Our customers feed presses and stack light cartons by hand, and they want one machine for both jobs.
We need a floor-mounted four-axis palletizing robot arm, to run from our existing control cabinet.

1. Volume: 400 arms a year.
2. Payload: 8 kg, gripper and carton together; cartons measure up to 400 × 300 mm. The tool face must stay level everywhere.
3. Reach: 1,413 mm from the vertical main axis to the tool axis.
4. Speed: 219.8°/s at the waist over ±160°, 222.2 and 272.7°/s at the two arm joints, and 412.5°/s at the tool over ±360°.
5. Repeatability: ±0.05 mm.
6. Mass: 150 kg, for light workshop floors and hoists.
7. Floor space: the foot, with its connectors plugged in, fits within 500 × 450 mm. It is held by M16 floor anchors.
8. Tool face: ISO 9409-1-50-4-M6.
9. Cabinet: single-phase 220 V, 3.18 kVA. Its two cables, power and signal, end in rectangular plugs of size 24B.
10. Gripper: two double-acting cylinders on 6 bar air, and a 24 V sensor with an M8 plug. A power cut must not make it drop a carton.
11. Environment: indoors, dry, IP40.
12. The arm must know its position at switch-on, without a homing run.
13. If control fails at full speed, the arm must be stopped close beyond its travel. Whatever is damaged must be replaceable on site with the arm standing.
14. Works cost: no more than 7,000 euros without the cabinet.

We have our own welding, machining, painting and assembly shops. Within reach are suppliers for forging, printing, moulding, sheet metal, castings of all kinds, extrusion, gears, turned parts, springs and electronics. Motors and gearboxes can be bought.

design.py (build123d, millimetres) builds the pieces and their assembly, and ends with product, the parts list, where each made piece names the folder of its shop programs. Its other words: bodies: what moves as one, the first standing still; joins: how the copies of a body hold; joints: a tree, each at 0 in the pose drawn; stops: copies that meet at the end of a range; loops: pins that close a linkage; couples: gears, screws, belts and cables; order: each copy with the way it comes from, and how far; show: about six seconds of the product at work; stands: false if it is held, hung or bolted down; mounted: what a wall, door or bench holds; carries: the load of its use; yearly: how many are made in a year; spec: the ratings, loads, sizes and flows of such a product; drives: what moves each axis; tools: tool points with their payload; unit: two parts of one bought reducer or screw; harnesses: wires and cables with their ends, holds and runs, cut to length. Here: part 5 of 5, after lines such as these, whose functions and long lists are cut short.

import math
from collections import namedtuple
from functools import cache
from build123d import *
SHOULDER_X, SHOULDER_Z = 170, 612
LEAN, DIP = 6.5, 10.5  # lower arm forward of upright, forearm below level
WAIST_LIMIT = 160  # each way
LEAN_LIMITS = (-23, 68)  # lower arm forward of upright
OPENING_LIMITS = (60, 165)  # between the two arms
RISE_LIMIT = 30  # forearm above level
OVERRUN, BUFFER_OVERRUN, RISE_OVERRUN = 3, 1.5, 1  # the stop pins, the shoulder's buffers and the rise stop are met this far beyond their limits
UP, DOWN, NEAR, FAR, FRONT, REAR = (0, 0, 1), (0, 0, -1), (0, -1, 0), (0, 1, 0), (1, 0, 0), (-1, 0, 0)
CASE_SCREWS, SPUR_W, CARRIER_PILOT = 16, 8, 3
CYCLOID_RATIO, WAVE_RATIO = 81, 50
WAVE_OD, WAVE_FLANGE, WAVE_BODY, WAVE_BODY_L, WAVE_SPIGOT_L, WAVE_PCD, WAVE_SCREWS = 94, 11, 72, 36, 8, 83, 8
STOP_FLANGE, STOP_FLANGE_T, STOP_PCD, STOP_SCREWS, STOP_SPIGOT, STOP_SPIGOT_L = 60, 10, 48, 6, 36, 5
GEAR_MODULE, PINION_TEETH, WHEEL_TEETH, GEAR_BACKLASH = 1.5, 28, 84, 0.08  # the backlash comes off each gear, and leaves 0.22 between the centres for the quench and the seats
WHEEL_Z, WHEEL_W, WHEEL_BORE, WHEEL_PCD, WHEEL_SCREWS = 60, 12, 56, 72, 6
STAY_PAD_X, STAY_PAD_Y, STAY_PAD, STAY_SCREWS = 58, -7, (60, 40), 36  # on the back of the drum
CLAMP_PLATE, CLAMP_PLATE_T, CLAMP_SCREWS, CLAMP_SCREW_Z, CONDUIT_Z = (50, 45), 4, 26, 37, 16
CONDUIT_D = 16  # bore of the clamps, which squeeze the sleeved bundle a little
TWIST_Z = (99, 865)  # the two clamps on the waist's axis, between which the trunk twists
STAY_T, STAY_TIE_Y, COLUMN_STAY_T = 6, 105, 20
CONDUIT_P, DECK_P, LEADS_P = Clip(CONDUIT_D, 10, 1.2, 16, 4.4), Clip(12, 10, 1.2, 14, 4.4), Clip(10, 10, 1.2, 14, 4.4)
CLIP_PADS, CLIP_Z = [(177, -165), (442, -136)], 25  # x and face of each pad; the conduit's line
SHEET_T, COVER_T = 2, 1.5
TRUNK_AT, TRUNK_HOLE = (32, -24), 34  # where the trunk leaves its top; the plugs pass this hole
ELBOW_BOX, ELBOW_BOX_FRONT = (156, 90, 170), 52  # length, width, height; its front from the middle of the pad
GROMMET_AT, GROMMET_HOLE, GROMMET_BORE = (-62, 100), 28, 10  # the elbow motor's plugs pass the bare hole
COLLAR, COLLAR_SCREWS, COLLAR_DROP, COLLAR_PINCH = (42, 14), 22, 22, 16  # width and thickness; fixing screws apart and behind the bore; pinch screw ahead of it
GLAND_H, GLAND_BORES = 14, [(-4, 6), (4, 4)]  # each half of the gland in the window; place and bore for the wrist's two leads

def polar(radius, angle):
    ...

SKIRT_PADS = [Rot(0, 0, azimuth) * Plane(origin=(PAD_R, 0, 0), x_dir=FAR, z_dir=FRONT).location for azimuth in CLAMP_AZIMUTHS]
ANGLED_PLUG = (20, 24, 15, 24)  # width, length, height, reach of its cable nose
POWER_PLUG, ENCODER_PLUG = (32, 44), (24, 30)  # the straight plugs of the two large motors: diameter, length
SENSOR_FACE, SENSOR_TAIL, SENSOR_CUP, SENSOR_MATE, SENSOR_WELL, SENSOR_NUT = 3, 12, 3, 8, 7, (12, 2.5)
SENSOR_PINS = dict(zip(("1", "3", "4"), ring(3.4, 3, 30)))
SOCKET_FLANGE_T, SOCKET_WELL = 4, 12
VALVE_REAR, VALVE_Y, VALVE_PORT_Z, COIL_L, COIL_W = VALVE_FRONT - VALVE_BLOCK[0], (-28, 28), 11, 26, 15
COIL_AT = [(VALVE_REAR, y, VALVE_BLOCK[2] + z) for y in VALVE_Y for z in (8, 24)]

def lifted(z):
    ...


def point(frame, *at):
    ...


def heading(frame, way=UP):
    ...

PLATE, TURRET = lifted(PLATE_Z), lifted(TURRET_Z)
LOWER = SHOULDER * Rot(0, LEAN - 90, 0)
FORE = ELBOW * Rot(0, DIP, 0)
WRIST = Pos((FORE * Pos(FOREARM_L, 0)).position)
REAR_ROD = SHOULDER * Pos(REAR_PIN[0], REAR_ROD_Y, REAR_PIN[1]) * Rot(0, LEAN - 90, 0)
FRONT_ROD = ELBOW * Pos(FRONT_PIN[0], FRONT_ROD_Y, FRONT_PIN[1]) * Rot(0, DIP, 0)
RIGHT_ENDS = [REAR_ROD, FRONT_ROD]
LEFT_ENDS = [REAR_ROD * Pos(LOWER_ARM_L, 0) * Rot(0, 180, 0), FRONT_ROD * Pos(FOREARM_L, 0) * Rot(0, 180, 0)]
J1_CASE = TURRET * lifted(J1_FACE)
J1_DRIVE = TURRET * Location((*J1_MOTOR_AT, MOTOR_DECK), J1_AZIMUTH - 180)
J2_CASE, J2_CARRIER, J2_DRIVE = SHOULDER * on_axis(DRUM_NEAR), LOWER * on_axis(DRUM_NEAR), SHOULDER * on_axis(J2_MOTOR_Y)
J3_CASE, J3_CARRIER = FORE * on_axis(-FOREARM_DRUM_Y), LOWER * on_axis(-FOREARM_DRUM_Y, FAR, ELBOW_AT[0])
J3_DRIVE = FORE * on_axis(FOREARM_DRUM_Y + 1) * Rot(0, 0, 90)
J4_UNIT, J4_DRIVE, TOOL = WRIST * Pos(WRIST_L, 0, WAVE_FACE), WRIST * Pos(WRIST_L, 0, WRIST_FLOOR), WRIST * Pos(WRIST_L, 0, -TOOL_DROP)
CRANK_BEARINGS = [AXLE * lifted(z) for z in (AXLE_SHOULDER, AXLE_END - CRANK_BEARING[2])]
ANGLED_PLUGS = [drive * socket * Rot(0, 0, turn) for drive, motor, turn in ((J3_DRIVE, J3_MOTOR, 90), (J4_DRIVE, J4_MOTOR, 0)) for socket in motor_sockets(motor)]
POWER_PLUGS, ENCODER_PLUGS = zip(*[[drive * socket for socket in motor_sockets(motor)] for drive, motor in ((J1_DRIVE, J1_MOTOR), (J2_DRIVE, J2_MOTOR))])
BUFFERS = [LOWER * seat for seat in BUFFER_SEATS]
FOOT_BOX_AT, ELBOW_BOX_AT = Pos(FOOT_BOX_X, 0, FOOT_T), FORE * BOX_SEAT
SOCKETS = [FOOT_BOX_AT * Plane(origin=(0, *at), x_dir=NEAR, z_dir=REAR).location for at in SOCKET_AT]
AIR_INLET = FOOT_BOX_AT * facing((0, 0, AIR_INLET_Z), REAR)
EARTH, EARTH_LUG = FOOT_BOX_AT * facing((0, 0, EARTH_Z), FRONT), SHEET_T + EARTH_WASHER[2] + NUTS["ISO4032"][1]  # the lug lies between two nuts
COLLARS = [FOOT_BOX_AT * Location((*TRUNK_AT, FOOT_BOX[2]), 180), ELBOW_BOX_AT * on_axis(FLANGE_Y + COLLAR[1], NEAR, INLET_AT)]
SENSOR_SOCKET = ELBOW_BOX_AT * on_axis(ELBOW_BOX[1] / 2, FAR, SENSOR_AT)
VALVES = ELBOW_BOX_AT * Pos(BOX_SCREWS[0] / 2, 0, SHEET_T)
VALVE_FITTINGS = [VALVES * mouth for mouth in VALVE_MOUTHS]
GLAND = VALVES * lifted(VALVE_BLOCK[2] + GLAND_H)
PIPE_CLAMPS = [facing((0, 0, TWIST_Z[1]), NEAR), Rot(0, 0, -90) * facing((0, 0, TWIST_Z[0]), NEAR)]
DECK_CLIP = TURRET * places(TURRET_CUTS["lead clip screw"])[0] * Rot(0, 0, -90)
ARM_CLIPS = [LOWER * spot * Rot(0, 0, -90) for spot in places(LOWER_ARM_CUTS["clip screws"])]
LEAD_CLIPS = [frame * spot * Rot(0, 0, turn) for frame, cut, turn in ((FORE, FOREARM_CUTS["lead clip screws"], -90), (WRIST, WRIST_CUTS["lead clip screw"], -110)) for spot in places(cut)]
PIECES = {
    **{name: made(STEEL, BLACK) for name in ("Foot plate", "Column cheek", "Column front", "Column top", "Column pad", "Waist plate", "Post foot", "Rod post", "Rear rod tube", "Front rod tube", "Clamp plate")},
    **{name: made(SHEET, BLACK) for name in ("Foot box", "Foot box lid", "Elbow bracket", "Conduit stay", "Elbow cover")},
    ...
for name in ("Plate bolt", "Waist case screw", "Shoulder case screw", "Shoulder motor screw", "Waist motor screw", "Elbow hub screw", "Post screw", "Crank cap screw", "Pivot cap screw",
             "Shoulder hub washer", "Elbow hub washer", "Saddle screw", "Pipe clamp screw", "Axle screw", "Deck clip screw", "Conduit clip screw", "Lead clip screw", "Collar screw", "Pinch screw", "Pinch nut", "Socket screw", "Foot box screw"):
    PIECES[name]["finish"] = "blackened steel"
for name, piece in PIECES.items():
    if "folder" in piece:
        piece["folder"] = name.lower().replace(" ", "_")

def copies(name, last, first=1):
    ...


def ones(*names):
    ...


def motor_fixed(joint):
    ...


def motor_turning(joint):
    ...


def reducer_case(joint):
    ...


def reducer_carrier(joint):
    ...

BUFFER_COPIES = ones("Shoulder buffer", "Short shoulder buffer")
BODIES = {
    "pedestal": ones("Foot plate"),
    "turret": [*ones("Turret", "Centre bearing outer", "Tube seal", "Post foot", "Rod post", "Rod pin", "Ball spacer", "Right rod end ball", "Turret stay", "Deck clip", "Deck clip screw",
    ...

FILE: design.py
def put(way, travel, *lots):
    """One step for each lot of copies, all from the same side."""
    return [{"put": [lot] if isinstance(lot, str) else lot, "from": list(way), "travel": travel} for lot in lots]


def group(name, first, *steps):
    return [{"group": name, "steps": [{"put": [first] if isinstance(first, str) else first}, *[step for some in steps for step in some]]}]


def rod_group(name, k, tube):
    ends = (("Right", heading(RIGHT_ENDS[k - 1], REAR)), ("Left", heading(LEFT_ENDS[k - 1], REAR)))
    return group(name, tube, *[put(way, 40, f"{hand} rod stud-{k}") for hand, way in ends],
                 *[put(way, 40, f"{hand} lock nut-{k}", [f"{hand} rod end-{k}", f"{hand} rod end ball-{k}"]) for hand, way in ends])


def stretched(*rings):
    return [{"put": [name], "in_place": "opened"} for name in rings]


BOX_WAY, FORE_UP = heading(ELBOW_BOX_AT), heading(FORE)
ORDER = [
    {"put": ones("Foot plate")},
    *put(UP, 40, copies("Column cheek", 2)), *put(FRONT, 120, "Column front-1"), *put(REAR, 40, "Column stay-1"), *put(UP, 50, "Column top-1", copies("Column pad", 4), copies("Plate dowel", 2)),
    *put(REAR, 60, copies("Pipe clamp", 4, 3), copies("Pipe clamp screw", 4, 3)),
    *group("post", "Post foot-1", put(UP, 30, "Rod post-1")),
    *rod_group("rear rod", 1, "Rear rod tube-1"), *rod_group("front rod", 2, "Front rod tube-1"),
    *group("centre gear", "Waist input gear-1", put(UP, 50, "Waist wheel-1", copies("Wheel screw", WHEEL_SCREWS), ones("Centre bearing inner", "Centre bearing outer"))),
    *group("waist reducer", [*reducer_case("Waist"), *reducer_carrier("Waist"), "Waist input bearing-1"], stretched("Large case O-ring-1"),
           put(DOWN, 20, "Carrier dowel-1", ["Waist bore O-ring-1", *copies("Large crank O-ring", 2)]), put(UP, 50, "@centre gear")),
    *group("waist plate", "Waist plate-1", put(DOWN, 30, "Grease plug-1")),
    *group("cable tube", "Cable tube-1", stretched("Tube O-ring-1")),
    *group("waist", "Turret-1", put(UP, 30, "Tube seal-1"),
           put(DOWN, 190, "@waist reducer", copies("Waist case screw", CASE_SCREWS), "@waist plate", copies("Waist carrier screw", 6), "@cable tube", copies("Tube screw", 3))),
    *put(UP, 60, "@waist", copies("Plate bolt", 4)),
    *group("waist stop", "Stop pin-1", put(UP, 30, "Stop sleeve-1")), *put(DOWN, 125, "@waist stop", copies("Stop screw", STOP_SCREWS)),
    *group("waist motor", motor_fixed("Waist") + motor_turning("Waist"), put(DOWN, 50, "Waist motor O-ring-1", "Waist pinion-1", "End washer-1", "Pinion screw-1")),
    *put(REAR, 30, "Turret stay-1", copies("Stay screw", 2)), *put(NEAR, 60, copies("Pipe clamp", 2), copies("Pipe clamp screw", 2)),
    *put(UP, 110, "Grease plug-2", "@waist motor", copies("Waist motor screw", 4), copies("Post dowel", 2), "@post", copies("Post screw", 4)),
    *group("shoulder reducer", reducer_case("Shoulder") + reducer_carrier("Shoulder"), stretched("Large case O-ring-2"), put(NEAR, 20, "Carrier dowel-2", ["Shoulder bore O-ring-1", *copies("Large crank O-ring", 4, 3)])),
    *put(NEAR, 130, "@shoulder reducer", copies("Shoulder case screw", CASE_SCREWS)),
    *group("shoulder motor", motor_fixed("Shoulder") + motor_turning("Shoulder"), put(NEAR, 70, "Shoulder motor O-ring-1", "Shoulder input gear-1", "Shoulder gear screw-1")),
    *put(FAR, 200, "Grease plug-3", "@shoulder motor", copies("Shoulder motor screw", 4)),
    *group("elbow stop", "Elbow stop pin-1", put(FAR, 30, "Stop sleeve-2")),
    *group("lower arm", "Lower arm-1", put(NEAR, 90, "Stub axle-1", copies("Axle screw", 4), copies("Grease plug", 5, 4)),
           put(FAR, 80, "@elbow stop", "Eye cap-3", copies("Core cap screw", 4)), put(heading(LOWER), 20, "Stop set screw-1"), *[put(heading(place), 90, name) for name, place in zip(BUFFER_COPIES, BUFFERS)]),
    *put(NEAR, 120, "@lower arm", copies("Shoulder hub washer", 6), copies("Shoulder hub screw", 6)),
    *group("elbow reducer", reducer_case("Elbow") + reducer_carrier("Elbow"), stretched("Small case O-ring-1"), put(NEAR, 20, "Carrier dowel-3", ["Elbow bore O-ring-1", *copies("Small crank O-ring", 2)])),
    *group("elbow motor", motor_fixed("Elbow") + motor_turning("Elbow"), put(NEAR, 60, "Elbow motor O-ring-1", "Elbow input gear-1", "Elbow gear screw-1")),
    *group("forearm", "Forearm-1", put(NEAR, 70, "@elbow reducer", copies("Elbow case screw", CASE_SCREWS)),
           put(FAR, 170, "Grease plug-6", "@elbow motor", copies("Elbow motor screw", 4), copies("Eye cap", 5, 4), copies("Core cap screw", 12, 5)), put(BOX_WAY, 40, copies("Rise stop dowel", 2))),
    *put(FAR, 80, "@forearm"), *put(NEAR, 100, copies("Elbow hub washer", 6), copies("Elbow hub screw", 6)),
    *group("wave unit", ones("Circular spline", "Crossed rollers", "Wave output ring", "Flexspline"), stretched("Wave unit O-ring-1")),
    *group("flange motor", motor_fixed("Flange") + motor_turning("Flange"), put(DOWN, 40, "Flange motor O-ring-1", ones("Wave generator", "Oldham ring", "Oldham hub"), "Wave generator screw-1")),
    *group("tool flange", "Tool flange-1", put(UP, 20, "Flange dowel-1")),
    *group("wrist", "Wrist housing-1", put(DOWN, 60, "@wave unit", copies("Wave unit screw", WAVE_SCREWS), "@tool flange", copies("Tool flange screw", 8)),
           put(UP, 170, "@flange motor", copies("Flange motor screw", 4))),
    *put(FRONT, 80, "@wrist"), *put(NEAR, 140, "Wrist shaft-1"), *put(FORE_UP, 40, "Shaft set screw-1"),
    *[step for k, way in ((1, NEAR), (2, FAR)) for step in put(way, 50, f"Wrist spacer-{k}", [f"Pivot bearing inner-{k}", f"Pivot bearing outer-{k}"], f"Pivot shim-{k}", f"Pivot cap-{k}", copies("Pivot cap screw", 4 * k, 4 * k - 3))],
    *group("crank", "Bell crank-1", put(NEAR, 60, ones("Crank bearing inner", "Crank bearing outer"), "Crank spacer-1", ["Crank bearing inner-2", "Crank bearing outer-2"]),
           put(FAR, 70, copies("Ball spacer", 3, 2), "@rear rod", "@front rod", copies("Rod pin", 3, 2)), put(NEAR, 50, copies("Pin washer", 2), copies("Pin nut", 2))),
    *put(NEAR, 90, ones("Ball spacer", "Horn spacer"), "@crank", ones("Rod pin", "Horn pin"), "End washer-2", "Axle end screw-1", "Crank shim-1", ["Crank cap-1", *copies("Eye cap", 2)], copies("Crank cap screw", 12)),
    *group("foot box", "Foot box-1", put(FRONT, 15, copies("Clinch nut", 8)), put(NEAR, 15, copies("Clinch nut", 10, 9)),
           put(DOWN, 20, copies("Standoff", 4)), put(REAR, 20, "Earth stud-1"), put(NEAR, 140, "Battery board-1"), put(UP, 15, copies("Board screw", 4)),
           put(REAR, 100, ones("Cabinet socket", "Socket hood"), ones("Power socket", "Power hood"), copies("Socket screw", 8), "Air inlet-1"), put(FRONT, 30, "Inlet nut-1", "Earth lock washer-1", "Earth nut-1", "Earth nut-2"),
           put(UP, 30, *copies("Trunk collar", 2), copies("Collar screw", 2)), put(DOWN, 15, copies("Collar nut", 2)), put(FRONT, 50, "Pinch screw-1"), put(REAR, 20, "Pinch nut-1")),
    *put(REAR, 120, "@foot box"), *[{"put": [f"Bonding {part}-{k}"], "path": [[0, 0, 22], [0, 150 * way, 0]]} for k, way in ((1, 1), (2, -1)) for part in ("washer", "screw")],
    *group("elbow box", "Elbow bracket-1", put(NEAR, 20, "Conduit stay-1"), put(FAR, 20, copies("Clinch nut", 12, 11)), put(heading(ELBOW_BOX_AT, FRONT), 15, copies("Clinch nut", 14, 13)),
           put(FAR, 20, copies("Standoff", 8, 5), "Grommet-1", "Sensor socket-1", *copies("Conduit collar", 2)),
           put(NEAR, 25, "Sensor socket nut-1", "IO board-1", copies("Board screw", 8, 5), copies("Collar screw", 4, 3)),
           put(FAR, 15, copies("Collar nut", 4, 3)), put(heading(ELBOW_BOX_AT, REAR), 50, "Pinch screw-2"), put(heading(ELBOW_BOX_AT, FRONT), 20, "Pinch nut-2")),
    {"put": ones("Rise stop"), "path": [[round(12 * v, 2) for v in BOX_WAY], [0, 170, 0]]}, *put(BOX_WAY, 40, "@elbow box", copies("Bracket washer", 2), copies("Bracket screw", 2)),
    *[step for k, pad in enumerate(SKIRT_PADS, 1) for step in put(heading(pad), 40, f"Clamp plate-{k}", copies("Clamp screw", 2 * k, 2 * k - 1), f"Clamp saddle-{k}", copies("Saddle screw", 2 * k, 2 * k - 1))],
    *put(UP, 30, "Deck clip-1", "Deck clip screw-1"), *put(NEAR, 30, copies("Conduit clip", 2), copies("Conduit clip screw", 2)), *put(FORE_UP, 30, copies("Lead clip", 2), copies("Lead clip screw", 2)),
    *put(UP, 30, "Lead clip-3", "Lead clip screw-3"),
    *[step for name, plugs in (("Motor plug", ANGLED_PLUGS), ("Power plug", POWER_PLUGS), ("Encoder plug", ENCODER_PLUGS)) for k, plug in enumerate(plugs, 1) for step in put(heading(plug), 20, f"{name}-{k}")],
    *put(heading(ELBOW_BOX_AT, FRONT), 80, ["Valve manifold-1", *copies("Valve coil", 4), *copies("Valve fitting", 5)], *copies("Lead gland", 2)), *put(BOX_WAY, 70, copies("Valve screw", 2)),
    {"put": ones("Foot box lid"), "path": [[66, 0, 0], [0, 0, 65], [0, -270, 0]]}, *put(UP, 30, copies("Foot box screw", 2)), *put(FAR, 20, copies("Lid screw", 2)),
    *group("elbow cover", "Elbow cover-1", put(FAR, 90, "Cover seal-1")),
    *put(BOX_WAY, 180, "@elbow cover"), *put(NEAR, 15, copies("Cover screw", 2)), *put(heading(ELBOW_BOX_AT, REAR), 20, copies("Cover screw", 4, 3)),
]

JOINS = [
    # MAG fillet welds
    *[[cheek, plate, "weld"] for cheek in copies("Column cheek", 2) for plate in ones("Foot plate", "Column front", "Column top")],
    ["Column front-1", "Foot plate-1", "weld"], ["Column front-1", "Column top-1", "weld"], ["Column stay-1", "Column front-1", "weld"], ["Rod post-1", "Post foot-1", "weld"],
    *[[pad, "Column top-1", "weld"] for pad in copies("Column pad", 4)], ["Conduit stay-1", "Elbow bracket-1", "weld"],
    *[[f"{hand} rod stud-{k}", tube, "weld"] for k, tube in enumerate(ones("Rear rod tube", "Front rod tube"), 1) for hand in ("Right", "Left")],
    # interference fits
    *[[sleeve, pin, "press"] for sleeve, pin in zip(copies("Stop sleeve", 2), ones("Stop pin", "Elbow stop pin"))],
    ["Tube seal-1", "Turret-1", "press"], ["Centre bearing inner-1", "Waist input gear-1", "press"],
    # p6 and m6 pins in reamed holes
    ["Flange dowel-1", "Tool flange-1", "press"],
    *[[pin, part, "press"] for name, part in (("Plate dowel", "Column top-1"), ("Post dowel", "Turret-1"), ("Rise stop dowel", "Forearm-1")) for pin in copies(name, 2)],
    *[[f"Carrier dowel-{k}", f"{joint} reducer carrier-1", "press"] for k, joint in enumerate(("Waist", "Shoulder", "Elbow"), 1)],
    # self-adhesive foam
    ["Cover seal-1", "Elbow cover-1", "glue"],
    # self-clinching parts
    *[[part, "Foot box-1", "press"] for part in ["Earth stud-1", *copies("Standoff", 4), *copies("Clinch nut", 10)]],
    *[[part, "Elbow bracket-1", "press"] for part in copies("Standoff", 8, 5) + copies("Clinch nut", 14, 11)],
    # the plugs are pushed on and locked by their own latch or coupling ring
    *[[f"Motor plug-{2 * k + n}", f"{joint} motor housing-1", "press"] for k, joint in enumerate(("Elbow", "Flange")) for n in (1, 2)],
    *[[f"{kind} plug-{k}", f"{joint} motor housing-1", "press"] for k, joint in enumerate(("Waist", "Shoulder"), 1) for kind in ("Power", "Encoder")],
]

# ================================================================ wiring
# The cabinet, which is left out, holds breaker, drives, 24 V supply and the two-channel stop circuit that takes the torque off and drops the brakes.
# Rails, all through the two sockets of the foot box:
#   motors    one servo stage each, 220 V: waist and shoulder 7.5 A (22 A peak) in 1.5 mm2, elbow 4.4 A (13 A) in 0.75, flange 2.8 A (8.5 A) in 0.5;
#             U V W PE in the power socket, on its 40 A contacts for the first two and its 16 A contacts for the others
#   brakes    one 24 V relay output each: 0.7, 0.9, 0.5 and 0.3 A; power socket, and a pair in each motor's cable
#   encoders  5 V, 0.15 A from each stage, and RS-485; signal socket. 3.6 V, 0.1 mA from the battery board. Three twisted pairs in each cable
#   gripper   24 V, 0.5 A, four outputs and one input; signal socket to the IO board, which drives the valve coils and fuses the sensor apart from them;
#             the sensor plugs into the M8 socket on the elbow box: 1 supply, 3 0 V, 4 signal
#   air       0.6 MPa from the inlet to the valve manifold, whose four outlets take the tubes of the user's gripper
#   earth     a core to each motor, and a wire to the stud of the foot box
#   screens   each cable's screen (FG) has its own contact in every plug and socket; it is earthed at the drive, and through the plug's shell at the motor
def plug_end(motor, plug, by, frame, at, out, **more):
    return {"on": f"{motor} motor housing-1", "drawn": plug, "by": by, "at": point(frame, *at), "out": heading(frame, out), "keyed": "power and encoder inserts are coded differently", **more}


def angled_ends(axis, motor, first):
    return {f"{kind} {axis}": plug_end(motor, f"Motor plug-{k}", "M17 7", ANGLED_PLUGS[k - 1], NOSE, FAR) for k, kind in enumerate(("motor", "encoder"), first)}


def wrist_plugs(out, other):
    """One side of the two plug pairs in the elbow box, at which the wrist's leads part from the arm's harness"""
    return {name: {"body": "forearm", "by": by, "at": point(ELBOW_BOX_AT, -32, y, 39), "out": heading(ELBOW_BOX_AT, out), "row": BOX_WAY, "mates": f"{other}.{name}"}
            for name, by, y in (("wrist motor", "Mini-Fit 2x4", -8), ("wrist encoder", "Micro-Fit 2x4", 9))}


def grip(by, frame, at, along):
    return {"by": by, "at": point(frame, *at), "along": heading(frame, along)}


def clipped(by, frame, clip):
    return grip(by, frame, (-clip.reach, 0, clip.d / 2 + clip.band), FAR)


def fork(frame, at, along):
    return {"at": point(frame, *at), "along": heading(frame, Vector(along).normalized())}


def run(start, length, frame, way, end, cover=None):
    return {"via": [start, length, *[point(frame, *at) for at in way], end], **({"cover": cover} if cover else {})}


# a cable's cores, from pin 1 on: net, colour, mm2, amps, and the contact in the foot box
Lead = namedtuple("Lead", "kind d cores")


# the power socket's three modules: contacts, their amps, and the place along the socket; the first one's ninth is the frame's earth
POWER_MODULES = {"large motors": (9, 40, -32), "small motors": (8, 16, 0), "brakes": (12, 10, 32)}


def motor_lead(axis, size, d, amps, brake):
    module, first = ("large motors", 4 * axis - 4) if axis < 3 else ("small motors", 4 * axis - 12)
    large = [(f"{name}{axis}", colour, size, amps * (name != "PE"), f"{module}.{first + pin}")
             for pin, (name, colour) in enumerate((("U", "red"), ("V", "white"), ("W", "black"), ("PE", "green-yellow")), 1)]
    small = [(net, colour, 0.25, load, f"brakes.{3 * axis - 3 + pin}")
             for pin, (net, colour, load) in enumerate(((f"BRAKE{axis}+", "yellow", brake), (f"BRAKE{axis}-", "blue", brake), (f"MOTOR{axis} FG", "green", 0)), 1)]
    return Lead(f"4x{size}+2x0.25 screened robot cable 600 V", d, large + small)


def encoder_lead(axis):
    pins = [f"signal.{5 * axis - 5 + pin}" for pin in range(1, 6)]
    return Lead("3x2x0.14 screened robot cable", 4.2, [
        (f"ENC{axis} 5V", "red", 0.14, 0.15, pins[0]), (f"ENC{axis} GND", "black", 0.14, 0.15, pins[1]), (f"ENC{axis} D+", "blue", 0.14, 0.01, pins[2]), (f"ENC{axis} D-", "violet", 0.14, 0.01, pins[3]),
        (f"BAT{axis}", "orange", 0.14, 0.001, f"battery.{2 * axis - 1}"), ("BAT-", "grey", 0.14, 0.001, f"battery.{2 * axis}"), (f"ENC{axis} FG", "green", 0.14, 0, pins[4])])


def cable(lead, start, end, first=0):
    return {"kind": lead.kind, "d": lead.d, "from": start, "to": end,
            "cores": [[net, str(first + pin), str(pin), f"{colour} {size} mm2", amps] for pin, (net, colour, size, amps, _) in enumerate(lead.cores, 1)]}


WORLD, NOSE = Location(), (0, ANGLED_PLUG[3], ANGLED_PLUG[2] / 2)
SLEEVE = "sleeve"
MOTOR_LEADS = [motor_lead(1, 1.5, 8.5, 7.5, 0.7), motor_lead(2, 1.5, 8.5, 7.5, 0.9), motor_lead(3, 0.75, 6.9, 4.4, 0.5), motor_lead(4, 0.5, 6.2, 2.8, 0.3)]
ENCODER_LEADS = [encoder_lead(axis) for axis in range(1, 5)]
IO_CORES = [("+24V", "brown", 0.5), ("0V", "blue", 0.5), ("OUT1", "white", 0.01), ("OUT2", "grey", 0.01), ("OUT3", "yellow", 0.01), ("OUT4", "violet", 0.01), ("IN1", "black", 0.01), ("FG", "green", 0)]
IO_LEAD = Lead("7x0.14 screened robot cable", 5.2, [(net, colour, 0.14, amps, f"signal.{20 + pin}") for pin, (net, colour, amps) in enumerate(IO_CORES, 1)])
# the nine cables of the trunk: each one's jacket ends inside the foot box, from where its cores go on to their contacts
TRUNK = [*[(lead, f"{kind} {axis}" if axis < 4 else f"wrist {kind}") for kind, leads in (("motor", MOTOR_LEADS), ("encoder", ENCODER_LEADS)) for axis, lead in enumerate(leads, 1)], (IO_LEAD, "io")]

ARM_ENDS = {
    **{name: {"on": "Foot box-1", "drawn": socket, "by": f"heavy-duty {pins}", "amps": amps, "at": point(place, 0, y, SOCKET_WELL), "out": list(FRONT), "keyed": "coding pins"}
       for socket, place, modules in (("Cabinet socket-1", SOCKETS[0], {"signal": (46, 16, 0)}), ("Power socket-1", SOCKETS[1], POWER_MODULES)) for name, (pins, amps, y) in modules.items()},
    "earth": {"on": "Earth stud-1", "by": "ring M4", "at": point(EARTH, 0, 0, EARTH_LUG), "out": list(DOWN), "row": list(FRONT)},
    "inlet": {"on": "Air inlet-1", "by": "fitting", "at": point(AIR_INLET, 0, 0, -14), "out": list(FRONT)},
    "battery": {"board": "Battery board-1", "ref": "J1"},
    "jackets": {"by": "strip", **fork(FOOT_BOX_AT, (*TRUNK_AT, 135), DOWN)},
    # the shells of the four straight plugs don't pass the cable tube beside the other cables, and are closed over their wired inserts afterwards
    **{f"motor {k}": plug_end(motor, f"Power plug-{k}", "M23 8", POWER_PLUGS[k - 1], (0, 0, POWER_PLUG[1]), UP, fitted_in_place=True) for k, motor in enumerate(("Waist", "Shoulder"), 1)},
    **{f"encoder {k}": plug_end(motor, f"Encoder plug-{k}", "M17 7", ENCODER_PLUGS[k - 1], (0, 0, ENCODER_PLUG[1]), UP, fitted_in_place=True) for k, motor in enumerate(("Waist", "Shoulder"), 1)},
    **angled_ends(3, "Elbow", 1),
    **wrist_plugs(REAR, "Wrist"),
    "io": {"board": "IO board-1", "ref": "J1"},
    "valves": {"on": "Valve fitting-1", "by": "fitting", "at": point(VALVE_FITTINGS[0], 0, 0, 10), "out": heading(VALVE_FITTINGS[0])},
}
ARM_HOLDS = {
    "foot": grip("Trunk collar-1", COLLARS[0], (0, 0, COLLAR[1] / 2), UP),
    "column": grip("Pipe clamp-3", PIPE_CLAMPS[1], (0, 0, 0), FAR),
    "turret": grip("Pipe clamp-1", PIPE_CLAMPS[0], (0, 0, 0), FAR),
    **{f"stay {k}": {"tie": "Turret stay-1", **fork(WORLD, (STAY_PAD_X - STAY_T - d / 2, STAY_TIE_Y, z), DOWN)} for k, d, z in ((1, 23, TWIST_Z[1]), (2, 20, SHOULDER_Z))},
    "deck": clipped("Deck clip-1", DECK_CLIP, DECK_P),
    **{f"skirt {k}": grip(f"Clamp saddle-{k}", TURRET * pad, (0, CONDUIT_Z, CLAMP_PLATE_T + CONDUIT_D / 2), FRONT) for k, pad in enumerate(SKIRT_PADS, 1)},
    **{f"arm {k}": clipped(f"Conduit clip-{k}", clip, CONDUIT_P) for k, clip in enumerate(ARM_CLIPS, 1)},
    "box": grip("Conduit collar-1", COLLARS[1], (0, 0, COLLAR[1] / 2), DOWN),
    "grommet": grip("Grommet-1", ELBOW_BOX_AT, (GROMMET_AT[0], (ELBOW_BOX[1] - SHEET_T) / 2, GROMMET_AT[1]), FAR),
    "elbow fork": fork(FORE, (-18, 130, 130), (-0.5, 0.3, -0.8)),
}
ARM_RUNS = [
    # in the foot box
    run("large motors", 145, FOOT_BOX_AT, [(28, 26, 60)], "jackets"),
    run("small motors", 120, FOOT_BOX_AT, [(26, 24, 86)], "jackets"),
    run("brakes", 105, FOOT_BOX_AT, [(22, 20, 106)], "jackets"),
    run("signal", 90, FOOT_BOX_AT, [(20, -42, 90)], "jackets"),
    run("battery", 125, FOOT_BOX_AT, [(40, -44, 70)], "jackets"),
    run("jackets", 30, FOOT_BOX_AT, [], "foot"),
    run("large motors", 100, FOOT_BOX_AT, [(12, 22, 54), (8, 2, 84)], "earth"),
    run("inlet", 125, FOOT_BOX_AT, [(48, -4, 64)], "jackets"),
    # a loop in the column
    run("foot", 700, WORLD, [(-140, -20, 262), (-100, 5, 298), (-15, 55, 296), (45, 88, 250), (56, 94, 100), (48, 80, 44), (28, 47, 27), (8, 14, 44)], "column", SLEEVE),
    # straight up the waist's axis, where the cables lie loose and share its twist over their whole length
    run("column", 772, WORLD, [(0, 0, 345), (0, 0, 510)], "turret"),
    run("turret", 215, WORLD, [(6, 15, 920), (20, 52, 936), (35, 90, 920)], "stay 1", SLEEVE),
    run("stay 1", 255, WORLD, [], "stay 2", SLEEVE),
    run("stay 1", 305, WORLD, [(36, 135, 735), (28, 162, 660)], "motor 1"),
    run("stay 1", 240, WORLD, [(22, 124, 745), (8, 136, 685)], "encoder 1"),
    # under the shoulder motor
    run("stay 2", 193, WORLD, [(16, 106, 550), (8, 109, 505), (26, 111, 474)], "deck"),
    run("deck", 143, WORLD, [(120, 120, 459), (156, 127, 469)], "motor 2"),
    run("deck", 195, WORLD, [(106, 126, 466), (138, 166, 472), (164, 198, 492)], "encoder 2"),
    # the conduit: round the skirt, up the lower arm, and over the crank
    run("stay 2", 300, WORLD, [(38, 134, 540), (14, 172, 474), (-36, 162, 432)], "skirt 3", SLEEVE),
    run("skirt 3", 151, TURRET, [(*polar(156, 152), CONDUIT_Z)], "skirt 2", SLEEVE),
    run("skirt 2", 247, TURRET, [(*polar(156, azimuth), CONDUIT_Z) for azimuth in (210, 240)], "skirt 1", SLEEVE),
    run("skirt 1", 474, WORLD, [(45, -158, 428), (98, -162, 450), (134, -166, 492), (147, -172, 545), (149, -176, 630)], "arm 1", SLEEVE),
    run("arm 1", 268, LOWER, [(310, -166, CLIP_Z)], "arm 2", SLEEVE),
    run("arm 2", 497, WORLD, [(240, -178, 1140), (276, -190, 1207), (298, -192, 1276), (321, -186, 1344), (342, -130, 1398)], "box", SLEEVE),
    # in the elbow box and behind it
    run("box", 77, ELBOW_BOX_AT, [], "io"),
    run("box", 190, ELBOW_BOX_AT, [(-40, -6, 104), (-54, -24, 60), (-44, -16, 20), (-24, -2, 13)], "valves"),
    run("box", 165, ELBOW_BOX_AT, [(-66, 6, 106), (-82, 0, 76), (-68, -6, 47)], "wrist motor"),
    run("box", 160, ELBOW_BOX_AT, [(-56, 16, 102), (-74, 18, 72), (-64, 12, 46)], "wrist encoder"),
    run("box", 93, ELBOW_BOX_AT, [], "grommet", SLEEVE),
    run("grommet", 140, ELBOW_BOX_AT, [(-80, 104, 82)], "elbow fork", SLEEVE),
    run("elbow fork", 105, FORE, [], "motor 3"),
    run("elbow fork", 135, FORE, [], "encoder 3"),
]
WRIST_HOLDS = {
    **{f"{kind} gland": grip("Lead gland-1", GLAND, (0, y, 0), FRONT) for kind, (y, _) in zip(("motor", "encoder"), GLAND_BORES)},
    **{f"lead {k}": clipped(f"Lead clip-{k}", clip, LEADS_P) for k, clip in enumerate(LEAD_CLIPS, 1)},
}
WRIST_RUNS = [
    run("wrist motor", 60, GLAND, [], "motor gland"),
    run("wrist encoder", 64, GLAND, [], "encoder gland"),
    *[run(f"{kind} gland", 180, GLAND, [], "lead 1") for kind in ("motor", "encoder")],
    run("lead 1", 98, FORE, [], "lead 2"),
    run("lead 2", 278, WRIST, [(-110, 34, 72), (-30, 70, 50)], "lead 3"),
    run("lead 3", 62, WRIST, [], "motor 4"),
    run("lead 3", 93, WRIST, [], "encoder 4"),
]
HARNESSES = [
    {"name": "Arm", "after": "Valve screw-1", "ends": ARM_ENDS, "holds": ARM_HOLDS, "runs": ARM_RUNS,
     "cables": [*[cable(lead, "jackets", end, 10 * k) for k, (lead, end) in enumerate(TRUNK)], {"kind": "PU hose 4x2.5 black", "d": 4, "from": "inlet", "to": "valves"}],
     "wires": [*[[net, contact, f"jackets.{10 * k + pin}", f"{size} mm2 flex {colour}", amps]
                 for k, (lead, _) in enumerate(TRUNK) for pin, (net, colour, size, amps, contact) in enumerate(lead.cores, 1)], ["PE", "large motors.9", "earth.1", "2.5 mm2 flex green-yellow"]]},
    {"name": "Wrist", "after": "Lead gland-1", "ends": wrist_plugs(FRONT, "Arm") | angled_ends(4, "Flange", 3), "holds": WRIST_HOLDS, "runs": WRIST_RUNS,
     "cables": [cable(MOTOR_LEADS[3], "wrist motor", "motor 4"), cable(ENCODER_LEADS[3], "wrist encoder", "encoder 4")]},
    {"name": "Sensor lead", "after": "Valve screw-1",
     "ends": {"input": {"board": "IO board-1", "ref": "J6"},
              "socket": {"on": "Sensor socket-1", "by": "solder", "at": point(SENSOR_SOCKET, 0, 0, -SENSOR_TAIL - SENSOR_CUP), "out": list(NEAR),
                         "pins": {pin: point(SENSOR_SOCKET, *at, -SENSOR_TAIL - SENSOR_CUP) for pin, at in SENSOR_PINS.items()}}},
     "runs": [run("input", 145, ELBOW_BOX_AT, [(14, -4, 152), (-48, 0, 154)], "socket", "twisted")],
     "wires": [["SENSOR+", "input.1", "socket.1", "AWG24 brown", 0.1], ["0V", "input.2", "socket.3", "AWG24 blue", 0.1], ["SENSE", "input.3", "socket.4", "AWG24 black", 0.01]]},
    *[{"name": f"Valve lead {k}", "after": "Valve screw-1",
       "ends": {"driver": {"board": "IO board-1", "ref": f"J{k + 1}", "keyed": "numbered labels"},
                "coil": {"on": f"Valve coil-{k}", "by": "lead", "at": point(VALVES * Pos(*COIL_AT[k - 1]), -COIL_L, 0, 5.5), "out": heading(VALVES, REAR)}},
       "runs": [run("driver", length, ELBOW_BOX_AT, way, "coil", "twisted")],
       "wires": [["VALVE+", "driver.1", "coil.1", "AWG24 red", 0.05], [f"VALVE{k}", "driver.2", "coil.2", "AWG24 black", 0.05]]}
      for k, length, way in ((1, 120, [(-16, -6, 88), (-40, -28, 60)]), (2, 105, [(0, -10, 88), (-30, -28, 68)]), (3, 125, [(6, 8, 80), (-40, 28, 58)]), (4, 110, [(20, 8, 74), (-28, 26, 68)]))],
]


# ================================================================ product
def hinge(name, on, moves, frame, axis, travel=None, **more):
    return {"name": name, "type": "hinge", "on": on, "moves": moves, "at": point(frame), "axis": list(axis), **({"range": travel} if travel else {}), **more}


def drive(joint, motor, rated, peak, speed):
    return {"joint": joint, "by": ones(f"{motor} motor stator", f"{motor} motor rotor"), "rated": rated, "peak": peak, "speed": speed, "brake": True}


def beyond(travel, overrun=OVERRUN):
    return [travel[0] - overrun, travel[1] + overrun]


OPENING = 90 + LEAN - DIP
WAIST_RANGE = [-WAIST_LIMIT, WAIST_LIMIT]
SHOULDER_RANGE = [LEAN - lean for lean in LEAN_LIMITS[::-1]]
ELBOW_RANGE = [opening - OPENING for opening in OPENING_LIMITS]
WRIST_RANGE = [-DIP - RISE_LIMIT, -SHOULDER_RANGE[0] - ELBOW_RANGE[0]]
# The forearm's limit keeps the front rod 10 degrees from its dead centre, so the elbow opens fully only with the lower arm leaning this far forward.
# Just beyond that limit the rise stop meets the crank, which keeps the rod from its dead centre and the wrist from folding over.
FULL_OPENING = -WRIST_RANGE[0] - ELBOW_RANGE[1]
WAIST_STAGE = WHEEL_TEETH / PINION_TEETH

product = {
    "name": "Four-axis palletizing robot, 8 kg",
    "yearly": 400,
    "pieces": PIECES,
    "bodies": BODIES,
    "joins": JOINS,
    "joints": [
        hinge("waist", "pedestal", "turret", J1_CASE, UP, WAIST_RANGE),
        hinge("shoulder", "turret", "lower arm", J2_CASE, NEAR, SHOULDER_RANGE),
        hinge("elbow", "lower arm", "forearm", J3_CASE, NEAR, ELBOW_RANGE, after={"shoulder": FULL_OPENING}),
        hinge("wrist pivot", "forearm", "wrist", WRIST, NEAR, WRIST_RANGE),
        hinge("flange", "wrist", "flange", J4_UNIT, UP, [-360, 360]),
        hinge("crank pivot", "lower arm", "crank", CRANK_BEARINGS[0], NEAR, [-angle for angle in SHOULDER_RANGE[::-1]]),
        hinge("rear rod pivot", "turret", "rear rod", REAR_ROD, NEAR, SHOULDER_RANGE),
        hinge("front rod pivot", "crank", "front rod", FRONT_ROD, NEAR, [-angle for angle in WRIST_RANGE[::-1]]),
        hinge("waist wheel", "turret", "waist wheel", TURRET * lifted(WHEEL_Z), UP),
        hinge("waist rotor", "turret", "waist rotor", J1_DRIVE, UP),
        hinge("shoulder rotor", "turret", "shoulder rotor", J2_DRIVE, NEAR),
        hinge("elbow rotor", "forearm", "elbow rotor", J3_DRIVE, NEAR),
        hinge("flange rotor", "wrist", "flange rotor", J4_DRIVE, UP),
    ],
    "stops": [
        *[{"joint": "waist", "at": at, "between": ones("Turret", "Stop sleeve")} for at in beyond(WAIST_RANGE)],
        *[{"joint": "shoulder", "at": at, "between": [buffer, "Turret-1"]} for at, buffer in zip(beyond(SHOULDER_RANGE, BUFFER_OVERRUN), BUFFER_COPIES)],
        *[{"joint": "elbow", "at": at, "between": ["Forearm-1", "Stop sleeve-2"]} for at in beyond(ELBOW_RANGE)],
        {"joint": "wrist pivot", "at": WRIST_RANGE[0] - RISE_OVERRUN, "between": ones("Bell crank", "Rise stop")},
    ],
    "loops": [
        {"between": ["rear rod", "crank"], "at": point(LEFT_ENDS[0]), "axis": list(NEAR)},
        {"between": ["front rod", "wrist"], "at": point(LEFT_ENDS[1]), "axis": list(NEAR)},
    ],
    "couples": [
        {"follows": "waist wheel", "drive": "waist", "ratio": -CYCLOID_RATIO / WAIST_STAGE, "between": ones("Waist input gear", "Waist reducer crank"), "unit": True},
        {"follows": "waist rotor", "drive": "waist wheel", "ratio": -WAIST_STAGE, "between": ones("Waist pinion", "Waist wheel")},
        {"follows": "shoulder rotor", "drive": "shoulder", "ratio": CYCLOID_RATIO, "between": ones("Shoulder input gear", "Shoulder reducer crank"), "unit": True},
        {"follows": "elbow rotor", "drive": "elbow", "ratio": -CYCLOID_RATIO, "between": ones("Elbow input gear", "Elbow reducer crank"), "unit": True},
        {"follows": "flange rotor", "drive": "flange", "ratio": -WAVE_RATIO, "between": ones("Wave generator", "Flexspline"), "unit": True},
    ],
    # rated: the motor's torque through the ratio at 85 %, or the reducer's rating where that is less; peak: the reducer's limit at start and stop, which the motor reaches within three times its rating
    "drives": [drive("waist", "Waist", 330, 990, 219.8), drive("shoulder", "Shoulder", 344, 1029, 222.2), drive("elbow", "Elbow", 165, 412, 272.7), drive("flange", "Flange", 25, 56, 412.5)],
    "tools": [{"on": "Tool flange-1", "at": point(TOOL), "payload_kg": 8}],
    "carries": [{"on": ones("Tool flange"), "newtons": 80}],
    "harnesses": HARNESSES,
    "order": ORDER,
    "show": [
        {"move": {"waist": 70, "shoulder": -35, "elbow": 8, "flange": -70}, "seconds": 1.3},
        {"move": {"waist": 70, "shoulder": 5, "elbow": 5, "flange": -70}, "seconds": 0.8},
        {"move": {"waist": -95, "shoulder": -10, "elbow": 32, "flange": 185}, "seconds": 1.5},
        {"move": {"waist": -95, "shoulder": -55, "elbow": 45, "flange": 185}, "seconds": 1.0},
        {"move": {"waist": -95, "shoulder": -15, "elbow": 20, "flange": 185}, "seconds": 0.7},
        {"move": {"waist": 0, "shoulder": 0, "elbow": 0, "flange": 0}, "seconds": 1.1},
    ],
    "stands": False,
    "mounted": ones("Foot plate"),
    # volts and watts are the cabinet's supply of 3.18 kVA
    "spec": {"grams": 150000, "volts": 220, "watts": 3180, "ip": 40, "mates": [["Tool flange-1", "PCD 50"]],
             "flows": [{"of": "air", "bar": 6, "in": point(AIR_INLET, 0, 0, 10), "out": point(VALVE_FITTINGS[0]), "bore": 2}]},
}
